Subject: Spraying drones for the plant protection service

Dear design office,

We are a regional plant protection service. We lend equipment to small rice and vegetable farms whose plots are too wet or too narrow for a tractor. We want a folding, battery-powered spraying drone with several rotors, and will tender for 1,200 a year.

It must carry 10 litres (10 kg) and empty the tank in one flight of 0.16 hours on one battery. Our chargers are for 14-cell lithium packs, 51.8 V nominal. A hover at full load may draw 3,200 W at most, because our field generators are small. With its battery and an empty tank it should weigh 16 kg, so that two people can lift it easily. It should cover a strip at least 4 m wide from 1.5 m above the crop, with the ISO 10625 spray tips that our depots stock.

Standing ready to fly it may be 450 mm high, so that a can is easily poured in. It travels folded in a vehicle bay 850 x 750 x 600 mm, and must fold by hand without tools. A pilot should see ahead at dusk, and the craft must sense obstacles and hold its height over the crop.

It works in spray, dust and air up to 45 °C, and is rinsed with a hose every evening. Flights get broken off, so assume landings with a full tank at twice the weight, taken by two feet. Our district workshops have only hand tools for changing legs and propeller blades.

Price carries most of the marks. We aim for 6,000 dollars each with one battery.

We expect the usual maker in this trade: a workshop for assembly and electronics, with suppliers for castings, machining, composites, plastics, welding, rubber, sheet metal, extrusions, printing and wire work.

Regards,
Head of Procurement

---

**What 26 kg asks of four rotors**

The brief allows 16 kg plus 10 kg of liquid. Hover then needs 26 × 9.81 / 4 = 64 N per rotor, and control in gusts needs about twice that. I plan for 150 N of peak thrust on each motor. The other heavy case is landing.

Six rotors would survive a dead motor. But each extra arm with its motor and blades weighs about 1.7 kg, and the price aim leaves no room for two more. I draw four, with which the craft is lost if one motor stops, and ask the buyer whether that will do. The flight controller is set to cut the other three then, and to keep all flights under 5 m and inside a fence. How far people must stay outside it still has to be worked out, from the speed of a falling craft and of a thrown blade.

**Propeller size settles the power**

Hover power falls as the propeller grows. A 762 mm propeller with 229 mm pitch gives 66 N at 2,700 rpm for 2.5 N m, and the craft draws about 3,200 W. A 610 mm one would need 3,200 × 762 / 610 = 4,000 W, over the limit. Rotors stand 1,020 mm apart across and 806 mm along the craft, so neighbouring tips clear by 44 mm.

Each motor drives its propeller directly, which leaves no gears to keep clean. It is rated at 3.3 N m and peaks at 5.7 N m, against 2.5 in hover and 5.5 at 4,000 rpm, where thrust is 146 N. Two 6001 bearings carry the shaft.

**Blades that fold and still hold 2.5 kN**

A blade of about 92 g, with its centre of mass some 157 mm out, pulls 0.092 × 419² × 0.157 = 2.5 kN at 4,000 rpm. A 10 mm steel bush takes this into two 3 mm hub plates. It reaches only 2.5 mm into the upper one, where the pull gives 1,250 / (10 × 2.5) = 50 MPa of bearing stress. The M5 bolt only sets friction.

The blades are moulded solid in PA6-GF30. Carbon-filled nylon would be stiffer but dearer, and 9,600 blades a year pay for moulds. The hub plates, also 9,600, are stamped.

**Arms that cross without touching**

The folds on one side lie 341 mm apart, but each arm reaches 450 mm past its fold. Folded level, front and rear arms would collide. Each pin therefore leans 22.5°: front arms swing up, rear arms down, and they pass 60 mm above and below the arm plane, where a clip holds both.

The arm is a 40 x 36 mm carbon tube. At peak thrust the fold sees 146 × 0.405 = 59 N m. Where the tube leaves its bonded spigot, 46 N m on a section modulus of 2,160 mm³ gives 21 MPa.

A threaded sleeve, M48 x 2, draws the fold's end faces together. It needs no tool, whereas a bolted joint would. Ten newton metres, about the most that a hand can give here, make about 1.3 kN. That takes out the play, but the faces start to part at roughly 9 N m, well under the hover load. Beyond that the sleeve's own wall bridges the joint, since its 45 mm bore covers both halves. Since parting faces may let the sleeve unscrew in flight, it needs a catch that a finger can release. The sleeve's ten flutes are too coarse for one: from flute to flute it moves 2 / 10 = 0.2 mm along its thread, far more than the preload stretches it. Finer teeth, a spring and room for the sleeve's 48 mm slide have to be worked out. Wear and creep of the sleeve need an endurance test.

**A tank through the frame**

A tank standing on the deck would leave the frame whole, but put all the liquid above it. I let the lower half hang through the frame, down to 157 mm above the ground. The battery sits behind it in a sheet cage; pump, lamps and radars sit ahead.

The price is a 188 x 208 mm opening in a frame 280 mm wide at the waist, which leaves 46 mm on each side. Two 2 mm plates of 6061, 40 mm apart, make a box round it with moulded rims. I estimate its first twisting mode at only 13 Hz, and 190 MPa at the deck's waist corner at full yaw, against a yield of 240. Both must be measured. Repeated yaw is a matter of fatigue, though, where 6061-T6 bears only about 97 MPa over 500 million cycles: how often full yaw comes has to be worked out, and the corner strengthened if need be.

Carbon plates would save about 0.4 kg of the plates' 1.0 kg. Aluminium wins on price.

The tank is rotomoulded HDPE, which suits its closed shape and this volume. Its size varies, so it stands on six pads and is held by three adjustable brackets.

**Spray where the air goes down**

One nozzle hangs under each rotor. At 1.5 m a 110° fan covers 2 × 1.5 × tan 55° = 4.3 m, or 5.3 m with the rotor spacing. A 90° fan would give just 4.0 m and no margin.

Four size 01 tips pass 1.05 L/min at 1.4 bar, so 10 L lasts 9.5 minutes. A bought 5 L/min diaphragm pump and a flow meter regulate this.

**Keeping water away from current**

The bay between the plates holds no hose joint. Hoses run in one length from forks under the frame to the nozzles. Each arm carries two power leads, a signal lead and a 6 mm hose through the fold's 19 mm bore, with slack coiled between two rubber bungs. Each motor controller lies against its motor mount, a die casting that also carries away its heat. The battery plug is the main switch.

**Legs for a broken-off flight**

At the 27.4 kg worked out below, twice the weight on two feet is 269 N per foot. At the socket's mouth the lever is 122 mm, so the 18 x 1.5 mm tube sees 32.8 N m / 296 mm³ = 110 MPa, against 240 for 6061-T6. The legs are bent tube in moulded sockets.

**Tools that 1,200 a year can pay for**

Moulds and dies go to repeated pieces and to shapes that sheet can't give. Frame plates and brackets are cut by laser, so they need no die. Fold and motor parts are turned and milled; clamps and leg blocks are sawn from extrusion. Wound stators, magnets, controllers, battery, radars, pump and fittings are bought.

**Building and mending it**

The belly plate comes first, with seals, rims and arms. Electronics, landing gear and nose follow, then the motor pods. The deck is screwed on after them, on foam so that it lifts off again; then come tank, canopy and propellers. With canopy and tank off, two lids reach the power board and the flight controller. The two legs on a side come off together: with each one's pinch bolt loosened and its cross bolt out, they slide down and apart, off the skid.

**Check against the brief**

The model that follows doesn't yet have the sleeves' catch, the larger propellers with their new arms, the larger tank or the blade straps. These hold up its release, and so do the people's distance from the fence and the buyer's answers about mass and a stopped motor.

- Payload: not assured. The tank holds about 10.1 L under its neck as drawn, but one moulded 1 % small each way holds 9.8 L, so it must be drawn larger.
- Mass 16 kg: missed. I add up rotors 1.2, blades 0.7, arms 5.0, frame 3.3, gear 0.8, tank and pump 1.6, nose and boards 1.1, battery 3.7: 17.4 kg. Carbon plates alone wouldn't close the gap. I see no cheap cure, so I ask the buyer: would 17.4 kg do, plus what larger propellers add?
- Hover at 3,200 W: missed at that mass; 3,200 × (27.4 / 26)^1.5 = 3,460 W, and √(318 / 288) = 1.05 times that in the thinner air at 45 °C, 3,640 W. The propellers must grow to at least 762 × 3,640 / 3,200 = 867 mm, on arms that point further fore and aft, since longer ones would fold into the front legs. Motors, mass, folded size and the loads on folds and frame then have to be worked out again.
- Emptying the tank in 0.16 h: to be tested. As the liquid leaves, mean hover power at 45 °C is about 2,710 W, or 433 Wh of the pack's 518. The 16 % left must also cover the pump, climbing and the way back, which are still to be added up.
- Chargers: met, 14 cells at 51.8 V.
- Strip of 4 m: 5.3 m by geometry; to be tested in the downwash at 1.4 bar, where the fan is narrower than its 110° at 3 bar but must keep 90°.
- ISO 10625 tips: met, size 01.
- Height 450 mm: met, 430 mm over the filler cap.
- Folding by hand: missed until the sleeves have their catch, and then to be tested. No step needs a tool, but a sleeve tightened with 10 N m must also come loose in a wet hand. Only friction holds the parked blades, so four hook-and-loop straps come in the box, one to tie the blades to each arm for transport.
- Vehicle bay: 735 mm long over the legs; I estimate 630 mm wide and 500 mm high over the rotors, to be tested.
- View, obstacles and height: to be tested. There are two lamps, a camera, and a forward and a downward radar, so obstacles are sensed ahead only. The flight controller is therefore set to let the craft travel nose first only.
- Rinsing, dust and 45 °C: to be tested.
- Landing: to be tested. The leg tube holds by calculation; the moulded sockets, the skid joints and the frame need a drop test.
- Hand tools: met for legs and blades; hex keys and spanners do, and four M3 screws free the propeller to reach the blades' nuts. Blades need a spin test first, as I expect some 56 MPa at the pivot bore at peak.
- 1,200 a year: not shown. The chosen processes suit it, but assembly hours and each mould's output have to be worked out.
- Price: not costed; parts, tools and labour must be summed against the 6,000 dollars before release. Four rotors, aluminium plates and glass-filled blades serve it.

design.py (build123d, millimetres) builds the pieces and their assembly, and ends with product, the parts list, where each made piece names the folder of its shop programs. Its other words: bodies: what moves as one, the first standing still; joins: how the copies of a body hold; joints: a tree, each at 0 in the pose drawn; stops: copies that meet at the end of a range; couples: gears, screws, belts and cables; cables: drawn only; order: each copy with the way it comes from, and how far; show: about six seconds of the product at work; carries: the load of its use; yearly: how many are made in a year; spec: the ratings, loads, sizes and flows of such a product; drives: what moves each axis; tools: tool points with their payload; balances: it walks, flies, swims or balances. Part 1 of 5:

FILE: design.py
"""A folding quadcopter that sprays crops from a 10 litre tank. The nose points to -y, the craft's left is +x."""

import functools
import math

from build123d import *


def sin(degrees):
    return math.sin(math.radians(degrees))


def cos(degrees):
    return math.cos(math.radians(degrees))


def tan(degrees):
    return math.tan(math.radians(degrees))


ON_FLOOR = (Align.CENTER, Align.CENTER, Align.MIN)
HANGING = (Align.CENTER, Align.CENTER, Align.MAX)
CLEAR = {3: 3.4, 4: 4.5, 5: 5.5}  # clearance holes for metric screws
CLINCH_HOLE = {3: 4.2, 4: 5.4, 5: 6.4}
SIDES = (1, -1)
FOAM_T, FOAM_GAP = 1.5, 1  # closed-cell foam gaskets, and the gap that they are squeezed to

# Layout
ROTOR_X, ROTOR_Y = 510, 403
ARM_Z, ARM_ANGLE = 284, 35
CORNERS = {"FL": (1, -1), "FR": (-1, -1), "RR": (-1, 1), "RL": (1, 1)}
HUB_ANGLE = {"FL": 63, "FR": -57, "RR": 63, "RL": -57}
SPIN = {"FL": -1, "FR": 1, "RR": -1, "RL": 1}  # 1: anticlockwise from above
HINGE_REACH = 405  # from the fold's end faces to the rotor
FOLD, FOLD_LEAN = 128, 22.5  # the front arms swing up, the rear arms down

# Frame
PLATE_T, BAY_H = 2, 40
BAY_Z = ARM_Z - BAY_H / 2
BELLY_Z, DECK_Z = BAY_Z - PLATE_T, BAY_Z + BAY_H
DECK_TOP = DECK_Z + PLATE_T
FRAME_Y, WAIST_X = 265, 140
ROOT_FACE, ROOT_HALF = 28, 30  # the frame's corner: its face behind the fold, its width beside the arm
NOSE_R, CORNER_R, WAIST_R = 30, 6, 10
RIM_H, RIM_WALL, RIM_DRAFT, RIM_FLANGE_X = BAY_H - FOAM_GAP, 2.5, 0.5, 122
RIM_HOLE, RIM_MOUTH, STRIP_W = 32.5, 34, 3.5  # the mouth leads the O-ring in; the deck lies on foam strips
WELL_Y, WELL_W, WELL_L, WELL_R = -64, 180, 200, 50  # the tank's lower half, where it passes the frame
GUIDE_GAP, GUIDE_WALL, GUIDE_DRAFT, GUIDE_RIB, GUIDE_KERB = 2, 2, 0.5, 3, 3
GUIDE_RIBS = [(0, 0), (0, 40), (90, -30), (90, 30), (180, -40), (180, 0), (270, -30), (270, 30)]  # side, place along it
HATCHES = {"Tail": (130, 130, 148), "Nose": (-197, 84, 40)}  # y, width and length: the power board and the flight controller come out through them
HATCH_R, LID_R, LID_T = 12, {"Tail": 24, "Nose": 6}, 1.5
LID_LAP = {"Tail": (12, 12), "Nose": (14, 7)}  # across and along the craft
LID_SCREWS = {"Tail": [(x * (66 if y else 71), y * (74 if x else 80)) for x in (-1, 0, 1) for y in (-1, 0, 1) if x or y], "Nose": [(x * 49, y * 15) for x in SIDES for y in SIDES]}
WAIST_POST = (128, -28)  # stays the plates beside the tank
PADS = [(x * side, y) for x, y in ((106, -115), (99, 25), (92, 125)) for side in SIDES]
PAD_D, PAD_H = 16, 8  # they keep the tank's floor 3.8 above the lid screws
GROMMET_HOLE, NOSE_GROMMET, TAIL_GROMMET = 16, (48, -228), (57, 243)
GROMMETS = [(x * side, y) for x, y in (NOSE_GROMMET, TAIL_GROMMET) for side in SIDES]
NOSE_BORES, PUMP_LEAD, SIGNAL_LEAD = [(3, 2), (-3, 2), (0, -3.5)], 3.5, 2.5
ANTENNA_LEAD, COMPASS_LEAD = (0, 2.5, 1.4), (0, -2.5, SIGNAL_LEAD)  # place in the grommet, and diameter
DECK_GROMMET, WIRE_HOLE = (0, -238), 9.5
FORK_X, FORK_Y, FORK_GAP, FORK_L, FORK_PITCH, FORK_PORT_D = 105, -87, 5, 31, 13, 10.5  # the hose forks hang a gap under the frame, so that no wet joint lies in the bay
FORK_SLOT, FORK_ANGLE_L, FORK_ANGLE_HOLE = (23, 10), 19, 13  # the grommet's hole, and the bracket
WEEPS, WEEP_D = [(x * side, y) for x, y in ((125, -55), (62, -252)) for side in SIDES], 2.5  # they drain condensation from the bay, level or nose down

# Root clamps, along the arm from the fold's end faces
CLAMP_W, CLAMP_L, CLAMP_START, CLAMP_GAP = 50, 40, 32, 0.6
CLAMP_BOLT_Y, CLAMP_BOLT_X = 20.5, 12
CLAMP_BOLTS = [(x * CLAMP_BOLT_X, y * CLAMP_BOLT_Y) for x in SIDES for y in SIDES]
DOWEL_D, DOWEL_L = 4, 8

# Fold: z along the arm from the end faces, x toward the pin
TUBE_D, TUBE_BORE = 40, 36
HINGE_D, HINGE_PLAY, HINGE_BORE, HINGE_MOUTH, MOUTH_L = 45, 0.08, 19, 22, 3  # the bores flare where the leads bend
PIN_D, PIN_L, PIN_X, PIN_PLAY = 5, 24, 15.5, 0.1  # ISO 2338, loose in the tongue so that the locked fold leaves it unloaded
KNUCKLE_L, KNUCKLE_X, KNUCKLE_BREAK, FLAT_R = 5.5, 10.5, 2, 4.5
TONGUE_W, TONGUE_PLAY, SWING_ROOM, CHEEK_X = 10, 0.2, 16, 3
SHANK_D, SHANK_BORE, SHANK_END, SHANK_FROM = 32, 24, CLAMP_START + CLAMP_L, -27
LOCK_THREAD, LOCK_PITCH, LOCK_FROM, LOCK_TO = 48, 2, -22, -9  # M48 x 2, on the root
LOCK_PLAY, SLEEVE_COAT = 0.12, 0.025  # 6H/6g: each pitch diameter is so far off the basic size, the sleeve's after its hard anodising
SEAL_BORE, SEAL_CORD, SEAL_GROOVE_W = 45, 2, 3.15  # the groove is also the thread's relief
RIM_SEAL_BORE, RIM_GROOVE_D, RIM_GROOVE_W, RIM_SEAL_Z = 29, 29.4, 2.65, -29.6  # in the shank, where it passes the rim
SHOULDER, SPIGOT_L, SPIGOT_BORE, GLUE_GAP = 30, 60, 30, 0.2
SLEEVE_D, SLEEVE_FROM, SLEEVE_TO, SLEEVE_TRAVEL = 51, -26.5, 33, 48
SLEEVE_MOUTH, SLEEVE_FLANGE = LOCK_THREAD + 0.3, TUBE_D + 0.4  # bores over the O-ring and over the tube
FLUTES, FLUTE_D, FLUTE_DEPTH, FLUTE_L = 10, 12, 1, 38
TUBE_SCREW_Z, TUBE_SCREW_HOLE = SLEEVE_TO + SLEEVE_TRAVEL + 2.75, 3.1  # the heads stop the loosened sleeve
HINGE_R, SEAL_Z, NUT_FROM, NUT_TO = (HINGE_D - HINGE_PLAY) / 2, LOCK_FROM - SEAL_GROOVE_W / 2, LOCK_FROM + 0.5, LOCK_TO + 1
ROOT_HEAD = [(HINGE_R - KNUCKLE_BREAK, KNUCKLE_L), (HINGE_R, KNUCKLE_L - KNUCKLE_BREAK), (HINGE_R, LOCK_TO), (LOCK_THREAD / 2, LOCK_TO - 1.5)]
ROOT_SHANK = [(SHANK_D / 2 - 1, -SHANK_END), (SHANK_D / 2, 1 - SHANK_END), (SHANK_D / 2, SHANK_FROM), (LOCK_THREAD / 2, SHANK_FROM)]
ROOT_INSIDE = [(SHANK_BORE / 2 + 1, -SHANK_END), (SHANK_BORE / 2, 1 - SHANK_END), (SHANK_BORE / 2, -CLAMP_START - 8), (HINGE_BORE / 2, -CLAMP_START - 3)]
ROOT_MOUTH = [(HINGE_MOUTH / 2 + 0.5, KNUCKLE_L), (HINGE_MOUTH / 2, KNUCKLE_L - 0.5), (HINGE_MOUTH / 2, 0), (HINGE_BORE / 2, -MOUTH_L)]
SPIGOT_R, SPIGOT_END = (TUBE_BORE - GLUE_GAP) / 2, SHOULDER + SPIGOT_L
TONGUE_HEAD = [(HINGE_R - KNUCKLE_BREAK, -KNUCKLE_L), (HINGE_R, KNUCKLE_BREAK - KNUCKLE_L)]
TONGUE_SPIGOT = [(SPIGOT_R - 0.6, SPIGOT_END), (SPIGOT_R, SPIGOT_END - 1), (SPIGOT_R, SHOULDER), (HINGE_R - 0.4, SHOULDER), (HINGE_R, SHOULDER - 0.4)]
TONGUE_INSIDE = [(SPIGOT_BORE / 2 + 1, SPIGOT_END), (SPIGOT_BORE / 2, SPIGOT_END - 1), (SPIGOT_BORE / 2, SHOULDER + 2), (HINGE_BORE / 2, SHOULDER - 8)]
TONGUE_MOUTH = [(HINGE_MOUTH / 2 + 1, -KNUCKLE_L), (HINGE_MOUTH / 2, 1 - KNUCKLE_L), (HINGE_MOUTH / 2, 0), (HINGE_BORE / 2, MOUTH_L)]
SLEEVE_OUTSIDE = [(SLEEVE_D / 2 - 0.3, SLEEVE_FROM), (SLEEVE_D / 2, SLEEVE_FROM + 0.6), (SLEEVE_D / 2, SLEEVE_TO - 1), (SLEEVE_D / 2 - 1, SLEEVE_TO)]
SLEEVE_ENTRY = [(SLEEVE_MOUTH / 2 + 0.5, SLEEVE_FROM), (SLEEVE_MOUTH / 2, SLEEVE_FROM + 1.3), (SLEEVE_MOUTH / 2, NUT_FROM)]
SLEEVE_NUT = [(LOCK_THREAD / 2, NUT_FROM), (LOCK_THREAD / 2, NUT_TO), ((LOCK_THREAD - LOCK_PITCH) / 2, NUT_TO)]
SLEEVE_SEAT = [((LOCK_THREAD - LOCK_PITCH) / 2, NUT_TO + 3), (HINGE_D / 2, NUT_TO + 4), (HINGE_D / 2, SHOULDER), (SLEEVE_FLANGE / 2, SHOULDER), (SLEEVE_FLANGE / 2, SLEEVE_TO)]

# Bungs: one shuts each end of an arm, and grips its leads and hose
MOTOR_LEAD, ARM_HOSE = 4.5, 6
BUNG_L, BUNG_FLANGE_T, BUNG_TIGHT, BUNG_GRIP, ROOT_BUNG_FLANGE = 12, 2, 0.5, 0.4, 29
LEADS = {"signal": SIGNAL_LEAD, "plus": MOTOR_LEAD, "minus": MOTOR_LEAD, "hose": ARM_HOSE}
IN_FOLD = {"signal": (5, 0), "plus": (4, 83), "minus": (4, -83), "hose": (5.5, 180)}  # radius, and angle from the pin: the thicker, the wider its bend
IN_SOCKET = {"signal": (-10, 0), "plus": (9, 3), "minus": (9, -3.5), "hose": (0, 0)}  # y and z in the pod

# Arm clip: x outward from the craft's middle, z from the arm plane
CLIP_T, CLIP_X, CLIP_Z = 8, 188, 60
JAW_BORE, JAW_FLARE, JAW_D, JAW_MOUTH, JAW_LIP, JAW_ANGLE = 42.6, 20, 66, 34, 15, 8
CLIP_HARDNESS = "74 Shore D"  # 600 MPa: a jaw holds over 50 N, against 31 N from a folded arm on its lever when the craft lies on its side
CLIP_WAIST_X, CLIP_BOLT_X, CLIP_BOLT_Z = 174, 130, 10

# Pod: z from the arm's axis, x toward the frame
POD_D, MOUNT_H, MOUNT_WALL, MOUNT_FLOOR, MOUNT_DRAFT = 90, 11, 3, 4, 1.5
NECK_HALF, CHEEK_HALF, CHEEK_TO = 22.5, 24.5, 96
SOCKET_FROM, SOCKET_TO, SOCKET_BORE, SOCKET_D, BAND_D, BAND_W = 52, 100, TUBE_D + 0.1, 44, 46.5, 8
BANDS = (53, 74, 96)
TUBE_FROM, TUBE_WEEP_X = SOCKET_FROM + BUNG_FLANGE_T, 110
WINDOW_W, WINDOW_H, SLIT_W, SLIT_FROM = 33, 15, 2.5, 57
PINCH_X, PINCH_Y, PINCH_D = (66, 86), 25.5, 10
KEY_X, KEY_HOLE = 75, 4.1  # the screw that sets the pod upright on its tube
ESC_PCD, ESC_ANGLES, ESC_BOSS_D, ESC_BOSS_Z, ESC_BOTTOM, ESC_D, ESC_FLAT = 60, (60, 180, 300), 8, 3, -9, 72, 20
ESC_PAD_T, ESC_GAP, ESC_RECESS, ESC_BOSS_ROOM = 1, 0.8, 18, 10
PHASE_R, PHASE_ANGLE, PHASE_SLOT, PHASE_PITCH, PHASE_Z, PHASE_MOUTH, PHASE_END = 34, 120, (22, 9), 6, -13.5, 13, 19  # the MR60 plug passes the slot
ESC_POWER, ESC_SIGNAL, SIGNAL_PLUG = (9, -1.4), (-10, 0), (7, 4.5, 8)  # y and z of the sockets in the controller's flat
COVER_D, COVER_BOTTOM, COVER_WALL, COVER_FLANGE = 78, -21, 2.5, 1.5
COVER_WEEP_X = -22  # in the free floor between the collar and the outer screw boss
COLLAR_D, COLLAR_BOTTOM, COLLAR_FLAT, STEM_HOLE = 34, -37, 11.5, 4.2
STEM_D, STEM_NECK_D, STEM_BORE, STEM_L, STEM_NECK_L = 18, 15, 8, 61, 9
STEM_PIVOT, STEM_HEAD, STEM_FLAT, STEM_FLAT_L, STEM_SWING, NOZZLE_THREAD, NOZZLE_TAP_L = -31, 5, 8.2, 18, 60, 12, 11  # M12 x 1
STEM_TIP_D, STEM_NOTCH = 14.5, 5  # the head swings under the cover's floor, and the hose bends through its notch
NOZZLE_STUB, INLET_D, INLET_L = 8, 10.4, 14  # the push-in inlet stands on the threaded stub
STEM_OUTSIDE = [(STEM_NECK_D / 2, -STEM_L), (STEM_NECK_D / 2, STEM_NECK_L - STEM_L), (STEM_D / 2, STEM_NECK_L + 2 - STEM_L), (STEM_D / 2, 0), (STEM_TIP_D / 2, STEM_HEAD)]
TAP_DRILL, TAP_DRILL_END = NOZZLE_THREAD - 1, NOZZLE_STUB + INLET_L + 3 - STEM_L
STEM_INSIDE = [(STEM_BORE / 2 + 2.5, STEM_HEAD), (STEM_BORE / 2, STEM_HEAD - 2.8), (STEM_BORE / 2, TAP_DRILL_END + 0.55), (TAP_DRILL / 2, TAP_DRILL_END), (TAP_DRILL / 2, -STEM_L)]
NOZZLE_Z, NOZZLE_L, VALVE_DROP, VALVE_D = STEM_PIVOT - STEM_L, 50, 21, 30
RED_CAP_D, RED_CAP_H, RED_CAP_TOP, RED_CAP_THREAD = 35, 22, -40, 17.5  # 11/16-16
ORIFICE = 0.7  # ISO 10625 size 01

# Motor, in the pod's frame
STATOR_D, STATOR_H, STATOR_BORE, STATOR_Z, SLOTS, POLES = 83, 15, 40, 20, 36, 42
AIR_GAP, YOKE_BORE, YOKE_FROM, YOKE_TO = 0.4, 87, 13.5, 38  # cooling air enters under the yoke
BASE_D, BASE_PILOT, BASE_PCD, BASE_FROM, BASE_TO = 56, 32, 47, 8, 36
BEARING_BORE, BEARING_D, BEARING_W, BEARING_INNER = 12, 28, 8, 17.1  # 6001-2RS C3
RING_SEAT, FLOAT_SEAT, JOURNAL = BEARING_D - 0.012, BEARING_D + 0.012, BEARING_BORE + 0.005  # M7 for the lower bearing, H7 for the upper one, and k5
WAVE_D, WAVE_BORE, WAVE_T, WAVE_H, WAVE_GAP = 27.6, 23, 0.4, 1.5, 1.2  # the wave spring on which the upper bearing floats
CAP_TOP, CAP_T, CAP_SPIGOT, CAP_SEAM, HUB_Z, HUB_BOSS_D, HUB_PCD = 45, 3, 2.5, 0.6, 49, 34, 26
VENTS, VENT_D, VENT_PCD = 6, 18, 60
SEAT_D, PRESS, PILOT_D, PILOT_H = 13, 0.04, 16, 2.5
BASE_OUTSIDE = [(BASE_PILOT / 2 - 0.55, BASE_FROM), (BASE_PILOT / 2 - 0.05, BASE_FROM + 0.5), (BASE_PILOT / 2 - 0.05, MOUNT_H), (BASE_D / 2, MOUNT_H), (BASE_D / 2, STATOR_Z),
                (STATOR_BORE / 2 - 0.025, STATOR_Z), (STATOR_BORE / 2 - 0.025, BASE_TO - 0.5), (STATOR_BORE / 2 - 0.525, BASE_TO)]
WAVE_Z = BASE_TO - BEARING_W - WAVE_GAP
BASE_INSIDE = [(BEARING_D / 2 + 0.3, BASE_TO), (FLOAT_SEAT / 2, BASE_TO - 0.3), (FLOAT_SEAT / 2, WAVE_Z), (12, WAVE_Z),
               (12, BASE_FROM + BEARING_W), (RING_SEAT / 2, BASE_FROM + BEARING_W), (RING_SEAT / 2, BASE_FROM + 0.3), (BEARING_D / 2 + 0.3, BASE_FROM)]
SPIGOT_Z = YOKE_TO - CAP_SPIGOT
CAP_OUTSIDE = [(HUB_BOSS_D / 2, HUB_Z), (HUB_BOSS_D / 2, CAP_TOP), (POD_D / 2 - 1, CAP_TOP), (POD_D / 2, CAP_TOP - 1), (POD_D / 2, YOKE_TO + CAP_SEAM), (POD_D / 2 - CAP_SEAM, YOKE_TO),
               (YOKE_BORE / 2 - 0.025, YOKE_TO), (YOKE_BORE / 2 - 0.025, SPIGOT_Z)]
CAP_INSIDE = [(YOKE_BORE / 2 - 2, SPIGOT_Z), (YOKE_BORE / 2 - 2, CAP_TOP - CAP_T), (8.5, CAP_TOP - CAP_T), (8.5, BASE_TO), (SEAT_D / 2, BASE_TO), (SEAT_D / 2, HUB_Z)]
SHAFT_END, SHAFT_TAP_L = BASE_FROM + 0.3, 12
SHAFT_OUTSIDE = [(BEARING_BORE / 2 - 0.5, SHAFT_END), (JOURNAL / 2, SHAFT_END + 0.5), (JOURNAL / 2, BASE_TO + 0.5), ((SEAT_D + PRESS) / 2, BASE_TO + 1.5), ((SEAT_D + PRESS) / 2, HUB_Z),
                 (PILOT_D / 2 - 0.1, HUB_Z), (PILOT_D / 2 - 0.1, HUB_Z + PILOT_H)]
SPACER_D, SPACER_BORE, SPACER_L = 16, 12.2, BASE_TO - BASE_FROM - 2 * BEARING_W

# Propeller 30 x 9: 66 N and 2.5 N m at 2,700 rpm, 146 N and 5.5 N m at 4,000 rpm
PROP_D, PROP_PITCH, PIVOT_R, TAIL_LAND, CAMBER = 762, 229, 32, 0.7, 0.06
HUB_T, HUB_GAP, HUB_R, HUB_END_R, PIVOT_HOLE = 3, 15, 19, 11, 10.1
HUB_LEAN = math.degrees(math.acos((HUB_R - HUB_END_R) / PIVOT_R))
EYE_D, EYE_T, EYE_BORE, EYE_FLAT = 40, 5.8, 10.2, 19.5  # the flat takes the gate
EYE_BOSS_D, EYE_BLEND = 16, 2  # the tall boss bears on the bush, and its wall is thin enough for its foot to mould sound
BUSH_D, WASHER_D, WASHER_T, PIVOT_WASHER_T = 10, 18, 0.5, 1.2
BUSH_L = HUB_GAP + 2 * HUB_T - 0.5  # it carries the blade's pull into both plates, and leaves the locknut, which hangs in a vent of the rotor's cap, room to set the friction
BLADE_Z, BLADE_L = HUB_Z + HUB_T + HUB_GAP / 2, PROP_D / 2 - PIVOT_R
BLADE_ROWS = [(0, 36, 3.5, 0.5, 0, 0, 1), (10, 36, 5.7, 0.5, 0, 0, 1), (15, 36, 6.2, 0.5, 0, 0, 1), (26, 38, 6.2, 0.47, 0.2, 0.25, 0.9), (45, 46, 6.7, 0.4, 0.45, 0.6, 0.45),
              (70, 60, 6.7, 0.36, 0.68, 0.85, 0.1), (105, 69, 6.6, 0.35, 0.88, 1, 0), (150, 68, 6.3, 0.35, 1, 1, 0), (200, 62, 5.6, 0.35, 1, 1, 0), (250, 54, 4.7, 0.35, 1, 1, 0),
              (295, 43, 3.6, 0.35, 1, 1, 0), (325, 33, 2.7, 0.35, 1, 1, 0), (341, 23, 2, 0.33, 1, 1, 0),
              (BLADE_L, 12, 1.5, 0.3, 1, 1, 0)]  # from the pivot, chord, thickness, share ahead of the axis, shares of the pitch, of the camber and of the shank's section
BAR_POLES, BAR_DRAFT = 4, 2  # the root is a shank: a flat bar with round edges that fades into the airfoil
BLADE_STEP = 5

# Landing gear
LEG_D, LEG_WALL, LEG_BEND_R, LEG_RAKE, LEG_START = 18, 1.5, 75, 39.5, 15
LEG_X, LEG_Y, SKID_X, SKID_Z, JOINT_Y = 96, 209, 237, 16, 254
LEG_DROP = math.hypot(SKID_X - LEG_X, BELLY_Z - SKID_Z)
LEG_STRAIGHT = (LEG_DROP - LEG_BEND_R * (1 + sin(LEG_RAKE))) / cos(LEG_RAKE)
LEG_SLOPE = math.degrees(math.asin(cos(LEG_RAKE) * (BELLY_Z - SKID_Z) / LEG_DROP))
JOINT_D, JOINT_L, JOINT_STOP, JOINT_BOLT, JOINT_FLAT, JOINT_BAND_D = 24, 46, 2, 16, 11.5, 25
FOOT_D, FOOT_W, FOOT_BORE = 2 * SKID_Z, 18, JOINT_D - 0.7
LEG_TOE = LEG_STRAIGHT * sin(LEG_RAKE) - LEG_BEND_R * cos(LEG_RAKE) - (JOINT_Y + JOINT_STOP - LEG_Y)
SKID_L = 2 * (JOINT_Y - JOINT_STOP)
LEG_SOCKET_D, LEG_SOCKET_L, LEG_ROOF, LEG_FLANGE_T, LEG_FLANGE_R, LEG_FLANGE_DRAFT = 24, 52, 3, 4.5, 7, 0.5
LEG_BOLTS = [(-6, -21), (-6, 21), (-24, 0)]
BLOCK_HUB, BLOCK_BOSS_D, BLOCK_WEB, BLOCK_TAP_L = (-10, 0), 9, 3, 12
LUG_D, LUG_W, LUG_ALONG, LUG_DROP, LUG_SLIT = 11, 10, 45, 16.5, 2
COMPASS_ALONG, COMPASS_LUG = 115, (-17, 0, -9)

# Canopy and tank, z from the top of the deck
CANOPY_WALL, CANOPY_LEAN, SKIRT_H, SKIRT_R, SKIRT_LEAN, CANOPY_INSET, CANOPY_TRIM, CANOPY_GAP = 2.2, 3, 19, 5, 6, 1, 5, 0.3
CANOPY_ROWS = [(-259, 64, 12, 3), (-245, 82, 35, 2.9), (-220, 102, 61, 2.7), (-190, 120, 80, 2.55), (-150, 133, 94, 2.55), (-80, 137, 101, 2.7), (0, 137, 106, 2.8),
               (60, 132, 105, 2.8), (133, 114, 94, 2.8), (190, 96, 73, 2.8), (230, 77, 46, 3), (252, 65, 22, 3)]  # y, half width, height, fullness
TAIL_Y = 246
SCOOP_AT, SCOOP_SLOPE, SCOOP_RISE = (119, 0, 66), 23, 4.5  # the floor of the scoop on each shoulder
SCOOP_CENTRE, SCOOP_R, SCOOP_LEAN = (-77, 21), 211, 11  # its curved wall
FILLER_Y, FILLER_Z, FILLER_TILT, FILLER_HOLE, FILLER_SEAT_D, FILLER_SEAT_LEAN = 133, 90, 15, 92, 112, 35
FILLER_D, FILLER_PITCH, FILLER_BORE, FILLER_H, FILLER_MOUTH, FILLER_FLANGE = 84, 5, 73, 18, 75, 90  # a coarse thread that shuts in 1.8 turns
FILLER_PILOT_L, FILLER_LEDGE, BASKET_D, BASKET_H, BASKET_WALL = 7, 12, 68, 50, 1.2  # the plain pilot starts the cap straight; the basket hangs on a ledge so far down the neck
FILLER_CAP_D, FILLER_CAP_H, CAP_WALL, CAP_SKIRT, GASKET_T, VENT_HOLE, NECK_GASKET_D, NECK_GASKET_T = 106, 20, 2.5, 3, 2, 7, 102, 8
RUN_OUT, UNDERCUT, GASKET_LAP, VENT_BORE = 1.5, 0.6, 0.4, 4  # the run-out in pitches; it and the gasket in it are so much wider than the thread
TANK_WALL, TANK_GAP, TANK_EDGE_R, TANK_DRAFT, TANK_BOTTOM, TANK_BOTTOM_R = 3, 5.3, 12, 1.5, -149, 42
TANK_FROM, TANK_TO, TANK_CROWN, TANK_SEAT_D, TANK_SEAT_R = -208, 205, 89, 106, 4.5
TANK_BOSS_X, TANK_BOSS_Z, TANK_BOSS_D, TANK_BOSS_L = 67, 28, 16, 8  # two on the nose, one on the tail
TANK_ANGLE_T, TANK_ANGLE_W, TANK_FOOT, TANK_SLOT_Y, TANK_SLOT_PLAY = 2.5, 20, 23, 15, 2.5  # the slot lets each bracket be set to the tank, so far each way
BUFFER_HOLE, BUFFER_D, BUFFER_LIP, TANK_SPACER_D = 10, 14, 3.5, 6  # the rubber grommet in each bracket
TANK_SPACERS = (9, 9, 13)  # the nose's squeeze their grommets; the tail's slides in its own as the tank grows with heat
GNSS_EAR_X, GNSS_EAR_T = 29, 2  # two more bosses on the crown carry the satellite antenna
TANK_FACETS = [(90, 90, TANK_CROWN), (90, 56, 161), (0, 17, 127), (-22, 28, 163), (16, 20, 136), (33, 21, 175), (12, 53, 123), (-75, 69, 131), (42, 57, 138), (-17, 61, 111),
               (29, 81, 104)]  # of the hump's left half: bearing, elevation and distance
OUTLET_D, OUTLET_PITCH, OUTLET_BORE, OUTLET_L, OUTLET_MOUTH, OUTLET_CAP_D, OUTLET_CAP_H = 42, 2, 30, 15, 25, 48, 16  # M42 x 2
G14, G14_PITCH = 13.157, 1.337  # G1/4
CANOPY_SCREW_X, CANOPY_SCREW_Z, CANOPY_HOLE, ANGLE_W, ANGLE_H, ANGLE_FOOT, ANGLE_HOLE, ANGLE_T = 46, 8.5, 4, 14, 13, 19, 13, 1.5

# Battery cage, z from the belly plate's underside
CAGE_T, CAGE_HALF, CAGE_H, CAGE_FROM, CAGE_TO = 1.5, 78, 99, 52, 280
CAGE_FLANGE_X, CAGE_FLANGE_TO, CAGE_BOLT_X, CAGE_BOLT_Y = 97, 162, 89, (61, 150)
CAGE_STEP, CAGE_TAB, CAGE_TAB_FROM, CAGE_TAB_X = 22, 14, 251, 104
CAGE_LIP_Y, CAGE_LIP_W, CAGE_LIP_H = 47, 144, 26
CAGE_SLOTS, CAGE_SLOT_Y, CAGE_SLOT_PITCH, CAGE_SLOT_W, CAGE_SLOT_L, CAGE_SLOT_Z = 5, 84, 45, 20, 60, -58
CAGE_WINDOW_W, CAGE_WINDOW_L, CAGE_WINDOW_R, CAGE_WINDOW_Y = 110, 60, 12, (104, 176)
ANTENNA_X, ANTENNA_Y, ANTENNA_HOLE, ANTENNA_L = 95, 264, 6.5, 143  # SMA bulkhead
PACK_W, PACK_L, PACK_H = 150, 174, 86
CUSHION_L, CUSHION_W, CUSHION_T, CUSHION_GAP = 50, 16, 2, (2 * CAGE_HALF - 2 * CAGE_T - PACK_W) / 2  # foam pads round the pack
PACK_Y, PACK_Z = CAGE_LIP_Y + CAGE_T + CUSHION_GAP, BELLY_Z - CAGE_H + CAGE_T
LATCH_W, LATCH_T, LATCH_R, LATCH_ROOT, LATCH_L, LATCH_RISE, LATCH_FREE = 30, 0.5, 2, 264, 45, 9.5, 2  # root: y of its bend; rise and free: degrees
LATCH_STUDS, LATCH_SLOT, POCKET_LEAN = [(x * 9, 272.5) for x in SIDES], (215, 265), 5
LATCH_TIP = (LATCH_ROOT - LATCH_L * cos(LATCH_RISE), LATCH_L * sin(LATCH_RISE) - CAGE_H)  # y and z of its upper edge

# Nose bracket, from the top of its front face
BRACKET_Y, BRACKET_T, BRACKET_NECK, BRACKET_HALF, BRACKET_H = -244, 4, 28, 29, 170
BRACKET_FLANGE, BRACKET_BOLT_X, BRACKET_BOLT_Y, NOSE_POST_D = 34, 14, 16, 16
LAMP_W, LAMP_H, LAMP_L, LAMP_DROP, LAMP_WALL, LAMP_X, LENS_D, LENS_L = 106, 40, 27, 29, 2, 34, 22, 12
CAMERA_D, BEZEL_D, BEZEL_H, PANE_D, PANE_T = 12, 19, 1.5, 15, 1
LAMP_BOSS_D, LAMP_BOSS, LAMP_BACK_BOSS, LAMP_PILOT, LAMP_WEEP, LAMP_GASKET_W = 6.5, (15, 11.5), (37, 15), 2.3, (2, 1.5), 10
LAMP_BOARD_W, LAMP_BOARD_H, BOARD_T = 98, 32, 1.6
LAMP_BOARD_Z = LAMP_L - LAMP_WALL - LENS_L
LAMP_BOARD_BOSSES = [(s * LAMP_BOSS[0], s * LAMP_BOSS[1]) for s in SIDES]
LAMP_BACK_BOSSES = [(x * LAMP_BACK_BOSS[0], y * LAMP_BACK_BOSS[1]) for x in SIDES for y in SIDES]
RADAR_W, RADAR_H, RADAR_T, RADAR_PIVOT, RADAR_TILT = 66, 74, 15, 14, 15
EAR_DROP, EAR_REACH, EAR_W, EAR_R, EAR_X = 74, 13, 16, 7, RADAR_W / 2 + 0.8
PUMP_BOLTS = [(x * 12, z) for x in SIDES for z in (-92, -114)]
GROUND_RADAR_DROP, GROUND_RADAR_BOLT = 153, 18
PUMP_Y, PUMP_Z, PUMP_D, PUMP_H, PUMP_HEAD_H = -212, 138, 42, 62, 40
PUMP_INLET, PUMP_OUTLET, METER_H, TEE_H = (-20, -2), (-32, 14), 54, 17
METER_STEM, METER_STEM_L, PORT_RISE = 10, 16, 4  # a push-in port, so that the meter needn't turn
STAY_T, STAY_BOLT, STAY_FROM, STAY_KNEE, STAY_TO = 3, 54.5, 10, 34, 122  # all but the thickness: down the web
STAY_TIP, STAY_LUG_FROM, STAY_LUG_X = 15, 7, 4  # the walls' depth at their foot; where the lugs begin, behind the web and off the middle

# Electronics
POWER_W, POWER_L, POWER_Y, POWER_LIFT = 70, 196, 158, 6
POWER_HOLES = [(x * 29, y) for x in SIDES for y in (-91, -18, 38)]
MOTOR_SOCKET_Y = {-1: -72, 1: -46}  # for the front and the rear arms
XT60_PITCH, XT30_PITCH, XT60_INSET = 7.2, 5, 7
MAIN_W, MAIN_T, MAIN_PITCH, MAIN_PIN, MAIN_Y = 36, 16, 20, 7, 88  # AS150U
MAIN_FLANGE, MAIN_BOLT_X, DATA_PITCH, DATA_AT = (58, 24, 4), 24, 2.6, (0, -16)
XT30_AT = [(-14, -88), (14, -88)]
POWER_Z = BAY_Z + POWER_LIFT
CONTROLLER_AT, HUB_AT, MODULE_AT, RECEIVER_AT, GNSS_AT = (0, -197), (0, -247), (56, 160), (-56, 160), (0, 10, TANK_CROWN)


# ---------------------------------------------------------------- shared shapes
def half_section(*runs):
    """The face that is revolved about z, through points (radius, z)."""
    with BuildSketch(Plane.XZ) as face:
        Polygon(*[point for run in runs for point in run], align=None)
    return face.sketch


def ring(outside, bore, length, start=0):
    with BuildPart() as piece:
        with BuildSketch(Plane.XY.offset(start)):
            Circle(outside / 2)
            Circle(bore / 2, mode=Mode.SUBTRACT)
        extrude(amount=length)
    return piece.part


def rounded(points):
    """A polygon through (x, y) or (x, y, corner radius)."""
    with BuildSketch() as face:
        Polygon(*[point[:2] for point in points], align=None)
        for x, y, radius in [point for point in points if len(point) == 3]:
            fillet(face.vertices().sort_by_distance((x, y, 0))[0], radius)
    return face.sketch


def moved_in(points, by):
    """The corners of an anticlockwise polygon, moved inward; their radii follow."""
    out = []
    for before, here, after in zip(points[-1:] + points[:-1], points, points[1:] + points[:1]):
        a, b = (Vector(here[:2]) - Vector(before[:2])).normalized(), (Vector(after[:2]) - Vector(here[:2])).normalized()
        corner = Vector(here[:2]) + Vector(0, 0, 1).cross(a + b) * (by / (1 + a.dot(b)))
        out.append((corner.X, corner.Y, *[radius - math.copysign(by, a.cross(b).Z) * math.copysign(1, by) for radius in here[2:]]))
    return out


def bent_strip(path, thickness):
    """The section of sheet that lies left of a path, bent with an inside radius of one thickness."""
    ways = [(Vector(b) - Vector(a)).normalized() for a, b in zip(path, path[1:])]
    near, far = [], []
    for point, a, b in zip(path, ways[:1] + ways, ways + ways[-1:]):
        other, turn = Vector(point) + Vector(0, 0, 1).cross(a + b) * (thickness / (1 + a.dot(b))), a.cross(b).Z
        radii = [] if abs(turn) < 1e-6 else [2 * thickness, thickness][::1 if turn > 0 else -1]
        near.append((*point, *radii[:1]))
        far.append((other.X, other.Y, *radii[1:]))
    return rounded(near + far[::-1])


def tapered(outline, low, high, draft):
    """A prism on a polygon, from z = low to high, that leans in by draft; the polygon holds at z = 0."""
    return extrude(Pos(0, 0, low) * rounded(moved_in(outline, low * tan(draft))), high - low, dir=(0, 0, 1), taper=draft)


def steps(start, end, count):
    return [start + (end - start) * k / (count - 1) for k in range(count)]


def smooth(rows, stations):
    """Rows at other values of their first size, on curves that never overshoot them."""
    rates = [[(v - u) / (b[0] - a[0]) for u, v in zip(a, b)] for a, b in zip(rows, rows[1:])]
    slopes = [rates[0], *([2 * p * q / (p + q) if p * q > 0 else 0 for p, q in zip(a, b)] for a, b in zip(rates, rates[1:])), rates[-1]]
    out = []
    for at in stations:
        k = max(j for j in range(len(rows) - 1) if rows[j][0] <= at + 1e-9)
        h = rows[k + 1][0] - rows[k][0]
        t = (at - rows[k][0]) / h
        out.append([(1 + 2 * t) * (1 - t) ** 2 * a + t * (1 - t) ** 2 * h * p + t * t * (3 - 2 * t) * b + t * t * (t - 1) * h * q for a, b, p, q in zip(rows[k], rows[k + 1], slopes[k], slopes[k + 1])])
    return out


def arches(rows, stations, spring, lean, wall):
    """Points on arches across y that rise from z = spring, a wall inside the surface through the rows. A station is (y, further inset)."""
    grid = []
    for y, half, top, fullness in smooth(rows, [y for y, _ in stations]):
        reach = [(abs(cos(a)) ** fullness + abs(sin(a)) ** fullness) ** (-1 / fullness) for a in range(0, 181, 10)]
        rises = [(top - spring) * r * sin(10 * k) for k, r in enumerate(reach)]
        grid.append([Vector((half - rise * tan(lean)) * r * cos(10 * k), y, spring + rise) for k, (r, rise) in enumerate(zip(reach, rises))])
    out = []
    for before, row, after, (_, inset) in zip(grid[:1] + grid, grid, grid[1:] + grid[-1:], stations):
        ways = [Vector(0, 0, 1), *((b - a).normalized() for a, b in zip(row, row[2:])), Vector(0, 0, -1)]
        inward = [way.cross(Vector(0, 1, 0)) for way in ways]
        out.append([p + n * (inset + wall * math.hypot(1, (b - a).dot(n) / (b - a).Y)) for p, n, a, b in zip(row, inward, before, after)])
    return out


# ---------------------------------------------------------------- places
def outward(corner):
    x, y = CORNERS[corner]
    return Vector(x * cos(ARM_ANGLE), y * sin(ARM_ANGLE), 0)


def pod_at(corner):
    x, y = CORNERS[corner]
    return Location(Plane((x * ROTOR_X, y * ROTOR_Y, ARM_Z), x_dir=-outward(corner), z_dir=(0, 0, 1)))


def hub_at(corner):
    return Location(pod_at(corner).position, (0, 0, HUB_ANGLE[corner]))


def nozzle_at(corner):
    return Location(pod_at(corner).position + Vector(0, 0, NOZZLE_Z))


def hinge_at(corner):
    x, y = CORNERS[corner]
    pin_side = Vector(x * sin(ARM_ANGLE), -y * cos(ARM_ANGLE), 0) * cos(FOLD_LEAN) + Vector(0, 0, -y * sin(FOLD_LEAN))
    return Location(Plane(pod_at(corner).position - outward(corner) * HINGE_REACH, x_dir=pin_side, z_dir=outward(corner)))


def clamp_at(corner):
    return pod_at(corner) * Pos(HINGE_REACH + CLAMP_START + CLAMP_L / 2, 0, 0)


def leg_plane(corner):
    """From the top of a leg: x along the craft away from its middle, y down the slope to the skid."""
    x, y = CORNERS[corner]
    along, down = Vector(0, y, 0), Vector(x * (SKID_X - LEG_X), 0, SKID_Z - BELLY_Z).normalized()
    return Plane((x * LEG_X, y * LEG_Y, BELLY_Z), x_dir=along, z_dir=along.cross(down))


def leg_way(corner):
    return leg_plane(corner).x_dir * sin(LEG_RAKE) + leg_plane(corner).y_dir * cos(LEG_RAKE)


def leg_socket_at(corner):
    return Location(Plane(leg_plane(corner).origin, x_dir=(leg_way(corner).X, leg_way(corner).Y, 0), z_dir=(0, 0, 1)))


def skid_at(side, y):
    """On a skid's axis: y along it, z square to the plane of its legs, outward."""
    return Location(Plane((side * SKID_X, y, SKID_Z), x_dir=(SKID_X - LEG_X, 0, side * (SKID_Z - BELLY_Z)), z_dir=(side * (BELLY_Z - SKID_Z), 0, SKID_X - LEG_X)))


def spot(place, x=0, y=0, z=0):
    return (place * Pos(x, y, z)).position


FLIP = Rot(180, 0, 0)
FILLER = Pos(0, FILLER_Y, FILLER_Z) * Rot(-FILLER_TILT, 0, 0)
ON_DECK = Pos(0, 0, DECK_TOP)
LEG_AXIS = Plane((0, 0, 0), x_dir=(sin(LEG_SLOPE), 0, cos(LEG_SLOPE)), z_dir=(cos(LEG_SLOPE), 0, -sin(LEG_SLOPE)))  # in a leg socket
WEB = Pos(0, BRACKET_Y, BELLY_Z) * Rot(90, 0, 0)  # the nose bracket's front face: y up, z forward
LAMP_SEAT = WEB * Pos(0, -LAMP_DROP)
LAMP = LAMP_SEAT * Pos(0, 0, FOAM_GAP)
RADAR = WEB * Pos(0, -EAR_DROP, EAR_REACH) * Rot(-RADAR_TILT, 0, 0)
PUMP = Pos(0, PUMP_Y, PUMP_Z)
POWER = Pos(0, POWER_Y, POWER_Z)
OUTLET = ON_DECK * Pos(0, WELL_Y, TANK_BOTTOM - OUTLET_L - GASKET_T * 0.8) * FLIP
ANGLE_SET = CANOPY_WALL / cos(SKIRT_LEAN)
ANGLES = [Pos(x * CANOPY_SCREW_X, y, 0) * Rot(0, 0, turn) for y, turn in ((CANOPY_INSET + ANGLE_SET - FRAME_Y, 0), (TAIL_Y - ANGLE_SET, 180)) for x in SIDES]
ANGLE_FACE = Rot(90 - SKIRT_LEAN, 0, 0) * Pos(0, CANOPY_SCREW_Z, 0)  # the screw's place on a canopy bracket, z outward
LEG_POSTS = [spot(leg_socket_at(c), x, y, max(0, abs(y) - 3) * tan(LEG_FLANGE_DRAFT) - LEG_FLANGE_T) for c in CORNERS for x, y in LEG_BOLTS]
CAGE_POSTS = [Vector(x * CAGE_BOLT_X, y, BELLY_Z - CAGE_T) for x in SIDES for y in CAGE_BOLT_Y]
BRACKET_POSTS = [Vector(x * BRACKET_BOLT_X, BRACKET_Y + BRACKET_BOLT_Y, BELLY_Z - BRACKET_T - STAY_T) for x in SIDES]
WAIST_POSTS = [Vector(x * WAIST_POST[0], WAIST_POST[1], BELLY_Z) for x in SIDES]
STANDOFFS = CAGE_POSTS + WAIST_POSTS
BELLY_SCREWS = LEG_POSTS + STANDOFFS
POSTS = [(p.X, p.Y) for p in BELLY_SCREWS + BRACKET_POSTS]
FORKS = [Pos(x * FORK_X, FORK_Y, BELLY_Z) * Rot(0, 0, 90 - 90 * x) for x in SIDES]  # x outward, z = 0 under the belly plate
FORK_ANGLES = [fork * Pos(FORK_PORT_D / 2) * Rot(0, 0, 90) * FLIP for fork in FORKS]
LID_HOLES = [(x, HATCHES[end][0] + y) for end in HATCHES for x, y in LID_SCREWS[end]]
MAIN_BOLTS = [(x * MAIN_BOLT_X, POWER_Y + MAIN_Y) for x in SIDES]
TANK_BOSSES = [Pos(x * TANK_BOSS_X, TANK_FROM, TANK_BOSS_Z) * Rot(90, 0, 0) for x in SIDES] + [Pos(0, TANK_TO, TANK_BOSS_Z) * Rot(-90, 0, 0)]  # z outward
TANK_BUFFERS = [boss * Pos(0, 0, TANK_BOSS_L + (length - TANK_ANGLE_T) / 2) for boss, length in zip(TANK_BOSSES, TANK_SPACERS)]  # on each bracket's inner face
TANK_ANGLES = [Pos(*tuple(buffer.position)[:2]) * Rot(0, 0, 180 * (buffer.position.Y < 0)) for buffer in TANK_BUFFERS]  # y outward
CROWN_BOSSES = [Pos(*GNSS_AT) * Pos(x * GNSS_EAR_X, 0) for x in SIDES]
CLAMP_HOLES = [tuple(spot(clamp_at(c), *bolt))[:2] for c in CORNERS for bolt in CLAMP_BOLTS]
ROOT_POINT = spot(pod_at("RL"), HINGE_REACH + ROOT_FACE)
NOSE_CORNER = (ROOT_POINT.X - (FRAME_Y - ROOT_POINT.Y) * tan(ARM_ANGLE), FRAME_Y, NOSE_R)
ROOT_CORNER = (ROOT_POINT.X + ROOT_HALF * sin(ARM_ANGLE), ROOT_POINT.Y - ROOT_HALF * cos(ARM_ANGLE), CORNER_R)
WAIST_CORNER = (WAIST_X, ROOT_CORNER[1] - (ROOT_CORNER[0] - WAIST_X) * tan(ARM_ANGLE), WAIST_R)


def both_sides(corners):
    return corners + [(-x, y, *radius) for x, y, *radius in corners[::-1]]


TAIL_OUTLINE = both_sides([WAIST_CORNER, ROOT_CORNER, NOSE_CORNER])
FRAME_OUTLINE = TAIL_OUTLINE + [(-x, -y, radius) for x, y, radius in TAIL_OUTLINE]
RIM_OUTLINE = [(WAIST_X, CLIP_T / 2), *TAIL_OUTLINE, (-WAIST_X, CLIP_T / 2)]


def well(grown):
    """The outline of the tank's lower half, grown on all sides."""
    return [(x * (WELL_W / 2 + grown), WELL_Y + y * (WELL_L / 2 + grown), WELL_R + grown) for x, y in ((1, -1), (1, 1), (-1, 1), (-1, -1))]


# ---------------------------------------------------------------- frame
GUIDE_OUT = GUIDE_GAP + GUIDE_WALL

GUIDE_H = BAY_H + 2 * PLATE_T + GUIDE_KERB
GUIDE_LEDGE = PLATE_T + RIM_H
GUIDE_NECK = GUIDE_OUT + GUIDE_LEDGE * tan(GUIDE_DRAFT)  # its outside at the ledge


def make_belly_plate():
    with BuildPart() as plate:
        with BuildSketch():
            add(rounded(FRAME_OUTLINE))
            add(rounded(well(GUIDE_OUT + 0.2)), mode=Mode.SUBTRACT)
            for places, d in ((POSTS + CLAMP_HOLES, CLEAR[4]), (GROMMETS, GROMMET_HOLE), (WEEPS, WEEP_D), ([tuple(spot(place, 0, FORK_ANGLE_HOLE))[:2] for place in FORK_ANGLES], 3),
                              ([(x, y + POWER_Y) for x, y in POWER_HOLES], CLINCH_HOLE[3]), (MAIN_BOLTS, CLEAR[3])):
                with Locations(*places):
                    Circle(d / 2, mode=Mode.SUBTRACT)
            with Locations(*[(x * FORK_X, FORK_Y) for x in SIDES]):
                SlotOverall(*FORK_SLOT, rotation=90, mode=Mode.SUBTRACT)
            with Locations((0, POWER_Y + MAIN_Y)):
                RectangleRounded(MAIN_W + 1, MAIN_T + 1, 0.5, mode=Mode.SUBTRACT)  # for the battery socket
        extrude(amount=PLATE_T)
    return plate.part


def make_deck_plate():
    with BuildPart() as plate:
        with BuildSketch():
            add(rounded(moved_in(FRAME_OUTLINE, BAY_H * tan(RIM_DRAFT))))
            add(rounded(well(GUIDE_NECK + 0.2)), mode=Mode.SUBTRACT)
            for y, width, length in HATCHES.values():
                with Locations((0, y)):
                    RectangleRounded(width, length, HATCH_R, mode=Mode.SUBTRACT)
            for places, d in ((POSTS + CLAMP_HOLES, CLEAR[4]), ([spot(place, 0, ANGLE_HOLE) for place in ANGLES], CLINCH_HOLE[3]), (LID_HOLES, CLINCH_HOLE[3]),
                              ([spot(place, 0, TANK_SLOT_Y) for place in TANK_ANGLES], CLINCH_HOLE[4]), ([DECK_GROMMET], WIRE_HOLE)):
                with Locations(*places):
                    Circle(d / 2, mode=Mode.SUBTRACT)
        extrude(amount=PLATE_T)
    return plate.part


def lid_face(end):
    _, width, length = HATCHES[end]
    with BuildSketch() as face:
        RectangleRounded(width + 2 * LID_LAP[end][0], length + 2 * LID_LAP[end][1], LID_R[end])
        with Locations(*LID_SCREWS[end]):
            Circle(CLEAR[3] / 2, mode=Mode.SUBTRACT)
    return face.sketch


def lid(end):
    face = lid_face(end)
    with BuildPart() as plate:
        extrude(face, LID_T)
    return plate.part


def lid_gasket(end):
    face = lid_face(end)
    with BuildPart() as gasket:
        with BuildSketch():
            add(face)
            RectangleRounded(*HATCHES[end][1:], HATCH_R, mode=Mode.SUBTRACT)
        extrude(amount=FOAM_T)
    return gasket.part


def make_tail_lid():
    """Shuts the hatch over the power board"""
    return lid("Tail")


def make_nose_lid():
    """Shuts the hatch over the flight controller"""
    return lid("Nose")


def make_tail_gasket():
    """Closed-cell foam, squeezed by a third"""
    return lid_gasket("Tail")


def make_nose_gasket():
    """Closed-cell foam, squeezed by a third"""
    return lid_gasket("Nose")


def make_foam_strip(outline):
    """Stuck under the deck inside an outline. It is squeezed by a third, and lets the deck lift off"""
    outside, inside = rounded(outline), rounded(moved_in(outline, STRIP_W))
    with BuildPart() as strip:
        with BuildSketch():
            add(outside)
            add(inside, mode=Mode.SUBTRACT)
        extrude(amount=FOAM_T)
    return strip.part


def rim_room():
    """What the rim encloses, open toward the other rim between its flanges."""
    doorway = [(RIM_FLANGE_X, -20), (RIM_FLANGE_X, 20), (-RIM_FLANGE_X, 20), (-RIM_FLANGE_X, -20)]
    return tapered(moved_in(RIM_OUTLINE, RIM_WALL), 0, RIM_H, RIM_DRAFT) + tapered(doorway, 0, RIM_H, 2 * RIM_DRAFT)


RIM_ROOTS = [Plane((x * ROOT_POINT.X, ROOT_POINT.Y, BAY_H / 2), z_dir=(x * cos(ARM_ANGLE), sin(ARM_ANGLE), 0)).offset(-BAY_H / 2 * tan(RIM_DRAFT)) for x in SIDES]
RIM_BOLTS = [Plane((x * CLIP_BOLT_X, CLIP_T / 2, BAY_H / 2 + z * CLIP_BOLT_Z), z_dir=(0, -1, 0)) for x in SIDES for z in SIDES]


def rim_moulding():
    return tapered(RIM_OUTLINE, 0, RIM_H, RIM_DRAFT) - rim_room()


def make_frame_rim():
    moulding = rim_moulding()
    with BuildPart() as rim:
        add(moulding)
        for planes, d in ((RIM_ROOTS, RIM_HOLE), (RIM_BOLTS, CLEAR[4])):
            with Locations(*planes):
                Cylinder(d / 2, 4 * RIM_WALL, mode=Mode.SUBTRACT)
        with Locations(*[plane.offset(1) for plane in RIM_ROOTS]):
            Cone(RIM_MOUTH / 2 - 1, RIM_MOUTH / 2 + 1, 2, align=HANGING, mode=Mode.SUBTRACT)
    return rim.part


def guide_room():
    return tapered(well(GUIDE_GAP), 0, GUIDE_H, -GUIDE_DRAFT)


def guide_ribs():
    """Ribs that stand on the belly plate and carry the ledge."""
    reach = {0: WELL_W / 2, 90: WELL_L / 2}
    rib = tapered([(-1.2, -0.7), (GUIDE_RIB, -0.7), (GUIDE_RIB, 0.7), (-1.2, 0.7)], PLATE_T, GUIDE_LEDGE - 1, -GUIDE_DRAFT)
    return [Pos(0, WELL_Y) * Rot(0, 0, side) * Pos(reach[side % 180] + GUIDE_OUT, along) * rib for side, along in GUIDE_RIBS]


GUIDE_BRIM = GUIDE_NECK + 0.2 + STRIP_W


def make_tank_guide():
    """Lines the frame's opening and leads the tank in. It is sealed into the belly plate; the deck lies on its ledge, round its kerb"""
    outside, room, ribs = tapered(well(GUIDE_OUT), 0, GUIDE_LEDGE, -GUIDE_DRAFT), guide_room(), guide_ribs()
    ledge, kerb = tapered(well(GUIDE_BRIM), -GUIDE_WALL, 0, -GUIDE_DRAFT), tapered(well(GUIDE_NECK), 0, GUIDE_H - GUIDE_LEDGE, GUIDE_DRAFT)
    with BuildPart() as guide:
        add(outside)
        with Locations((0, 0, GUIDE_LEDGE)):
            add([ledge, kerb])
        add(ribs)
        add(room, mode=Mode.SUBTRACT)
    return guide.part


def make_fork_bracket():
    """Hangs a hose fork under the belly plate"""
    section = bent_strip([(0, FORK_ANGLE_L), (0, 0), (FORK_ANGLE_L, 0)], ANGLE_T)
    with BuildPart() as bracket:
        extrude(Plane.YZ * section, ANGLE_W / 2, both=True)
        with Locations((0, FORK_ANGLE_HOLE), Plane.XZ.shift_origin((0, 0, FORK_ANGLE_HOLE))):
            Cylinder(CLEAR[3] / 2, 4 * ANGLE_T, mode=Mode.SUBTRACT)
    return bracket.part


def clamp_section():
    """The extruded half clamp, across the arm: its bore about the origin, its back below."""
    with BuildSketch() as section:
        with Locations((0, -CLAMP_GAP / 2)):
            Rectangle(CLAMP_W, (BAY_H - CLAMP_GAP) / 2, align=(Align.CENTER, Align.MAX))
        Circle(SHANK_D / 2, mode=Mode.SUBTRACT)
    return section.sketch


def half_clamp(bolt_d, dowel):
    section = clamp_section()
    with BuildPart() as clamp:
        extrude(Plane.YZ * section, CLAMP_L / 2, both=True)
        with Locations(*CLAMP_BOLTS):
            Cylinder(bolt_d / 2, BAY_H, mode=Mode.SUBTRACT)
        if dowel:
            Cylinder(DOWEL_D / 2 - 0.015, BAY_H, mode=Mode.SUBTRACT)
    return clamp.part


def make_root_saddle():
    """The lower half of an arm's root clamp"""
    return half_clamp(CLEAR[4], False)


def make_root_cap():
    """The upper half, tapped M4 through, with the dowel that sets the fold's lean"""
    return half_clamp(4, True)


def make_arm_clip():
    """Holds a folded front arm in its upper jaw and a rear arm in its lower one."""
    flare = CLIP_T / 2 * tan(JAW_FLARE)
    upper, lower = ([(CLIP_WAIST_X, 14, 12), (CLIP_X + 10, CLIP_Z - 26), (CLIP_X - 25, CLIP_Z + 15), (WAIST_X + 0.5, BAY_H / 2 + 2.8), (WAIST_X + 0.5, tongue), (RIM_FLANGE_X, tongue, 2)]
                    for tongue in (RIM_H - BAY_H / 2, BAY_H / 2 - 0.2))
    web = rounded(upper + [(x, -z, *radius) for x, z, *radius in lower[::-1]])
    jaws = [Location((CLIP_X, z * CLIP_Z), z * JAW_ANGLE) for z in SIDES]
    with BuildPart() as clip:
        with BuildSketch():
            add(web)
            with Locations(*jaws):
                Circle(JAW_D / 2)
                Rectangle(JAW_D, JAW_MOUTH, align=(Align.MIN, Align.CENTER), mode=Mode.SUBTRACT)
                with Locations((JAW_LIP, 0)):
                    Rectangle(JAW_LIP, JAW_D, align=(Align.MIN, Align.CENTER), mode=Mode.SUBTRACT)
            with Locations(*[(CLIP_BOLT_X, z * CLIP_BOLT_Z) for z in SIDES]):
                Circle(CLEAR[4] / 2, mode=Mode.SUBTRACT)
        extrude(amount=CLIP_T / 2, both=True)
        with Locations(*jaws):
            Cone(JAW_BORE / 2, JAW_BORE / 2 + flare, CLIP_T / 2, align=ON_FLOOR, mode=Mode.SUBTRACT)
            Cone(JAW_BORE / 2 + flare, JAW_BORE / 2, CLIP_T / 2, align=HANGING, mode=Mode.SUBTRACT)
    return clip.part


# ---------------------------------------------------------------- fold
PIN_AXIS = Plane((PIN_X, 0, 0), z_dir=(0, 1, 0))
DOWEL_AXES = [Plane((0, 0, -CLAMP_START - CLAMP_L / 2), z_dir=(x * sin(FOLD_LEAN), y * cos(FOLD_LEAN), 0)) for x, y in CORNERS.values()]  # one for each corner
TUBE_SCREW_AXES = [Plane((0, 0, TUBE_SCREW_Z), z_dir=(cos(FOLD_LEAN), y * sin(FOLD_LEAN), 0)) for y in SIDES]  # one of them lies level in each corner


def make_hinge_root():
    """The fixed half of a fold: a fork, the sleeve's thread with its O-ring, and a shank for the root clamp, with the rim's O-ring."""
    grooves = [ring(SLEEVE_D, SEAL_BORE, SEAL_GROOVE_W, LOCK_FROM - SEAL_GROOVE_W), ring(SLEEVE_D, RIM_GROOVE_D, RIM_GROOVE_W, RIM_SEAL_Z - RIM_GROOVE_W / 2)]
    with BuildPart() as root:
        revolve(half_section(ROOT_HEAD, ROOT_SHANK[::-1], ROOT_INSIDE, ROOT_MOUTH[::-1]), Axis.Z)
        add(grooves, mode=Mode.SUBTRACT)
        with Locations((KNUCKLE_X, 0, 0)):
            Box(HINGE_D, HINGE_D, KNUCKLE_L, align=(Align.MAX, Align.CENTER, Align.MIN), mode=Mode.SUBTRACT)
        with Locations((0, 0, -SWING_ROOM)):
            Box(HINGE_D, TONGUE_W + TONGUE_PLAY, HINGE_D, align=(Align.MIN, Align.CENTER, Align.MIN), mode=Mode.SUBTRACT)
        with BuildSketch():
            with Locations(*[(KNUCKLE_X - FLAT_R, side * (PIN_L + HINGE_D) / 2) for side in SIDES]):
                RectangleRounded(HINGE_D, HINGE_D, FLAT_R, align=(Align.MIN, Align.CENTER))
        extrude(amount=KNUCKLE_L, both=True, mode=Mode.SUBTRACT)
        with Locations(PIN_AXIS):
            Cylinder(PIN_D / 2 - 0.015, HINGE_D, mode=Mode.SUBTRACT)
        with Locations(*DOWEL_AXES):
            Cylinder(DOWEL_D / 2 + 0.05, HINGE_D, align=ON_FLOOR, mode=Mode.SUBTRACT)
    return root.part


def make_hinge_tongue():
    """The moving half of a fold, bonded and screwed into the arm tube; the sleeve pulls on its shoulder."""
    with BuildPart() as tongue:
        revolve(half_section(TONGUE_HEAD, TONGUE_SPIGOT[::-1], TONGUE_INSIDE, TONGUE_MOUTH[::-1]), Axis.Z)
        with Locations((CHEEK_X, 0, 0)):
            Box(HINGE_D, HINGE_D, KNUCKLE_L, align=(Align.MAX, Align.CENTER, Align.MAX), mode=Mode.SUBTRACT)
        with Locations(*[(CHEEK_X, side * (TONGUE_W + HINGE_D) / 2, SWING_ROOM) for side in SIDES]):
            Box(HINGE_D, HINGE_D, HINGE_D, align=(Align.MIN, Align.CENTER, Align.MAX), mode=Mode.SUBTRACT)
        with Locations(PIN_AXIS):
            Cylinder((PIN_D + PIN_PLAY) / 2, HINGE_D, mode=Mode.SUBTRACT)
        with Locations(*TUBE_SCREW_AXES):
            Cylinder(1.5, TUBE_D, mode=Mode.SUBTRACT)
    return tongue.part


FLUTE_R = SLEEVE_D / 2 - FLUTE_DEPTH + FLUTE_D / 2


def make_lock_sleeve():
    """A union nut: it screws on the root, and its flange draws the tongue's end face against the root's. That preload and the O-ring keep it from turning."""
    with BuildPart() as sleeve:
        revolve(half_section(SLEEVE_ENTRY, SLEEVE_NUT, SLEEVE_SEAT, SLEEVE_OUTSIDE[::-1]), Axis.Z)
        with Locations((0, 0, SLEEVE_TO)), PolarLocations(FLUTE_R, FLUTES):
            Cylinder(FLUTE_D / 2, FLUTE_L, align=HANGING, mode=Mode.SUBTRACT)
    return sleeve.part


ROOT_BORES = [((radius * cos(angle), radius * sin(angle)), LEADS[lead] - BUNG_GRIP) for lead, (radius, angle) in IN_FOLD.items()]
POD_BORES = [(at, LEADS[lead] - BUNG_GRIP) for lead, at in IN_SOCKET.items()]


def bung(seat, flange, bores):
    """The fold's pull on the leads draws its flange against the end of its seat, at z = 0. Each bore grips a lead"""
    r = (seat + BUNG_TIGHT) / 2
    with BuildPart() as piece:
        revolve(half_section([(0, -BUNG_FLANGE_T), (flange / 2 - 0.5, -BUNG_FLANGE_T), (flange / 2, 0), (r, 0), (r, BUNG_L - 2), (r - 1, BUNG_L), (0, BUNG_L)]), Axis.Z)
        for at, d in bores:
            with Locations(at):
                Cylinder(d / 2, 2 * BUNG_L, mode=Mode.SUBTRACT)
    return piece.part


def make_root_bung():
    """Shuts the bay off from the arm"""
    return bung(SHANK_BORE, ROOT_BUNG_FLANGE, ROOT_BORES)


def make_pod_bung():
    """Shuts the pod off from the tube, and holds the leads just behind the controller's plugs; its flange seals in the mount's socket"""
    return bung(TUBE_BORE, SOCKET_BORE + BUNG_TIGHT, POD_BORES)
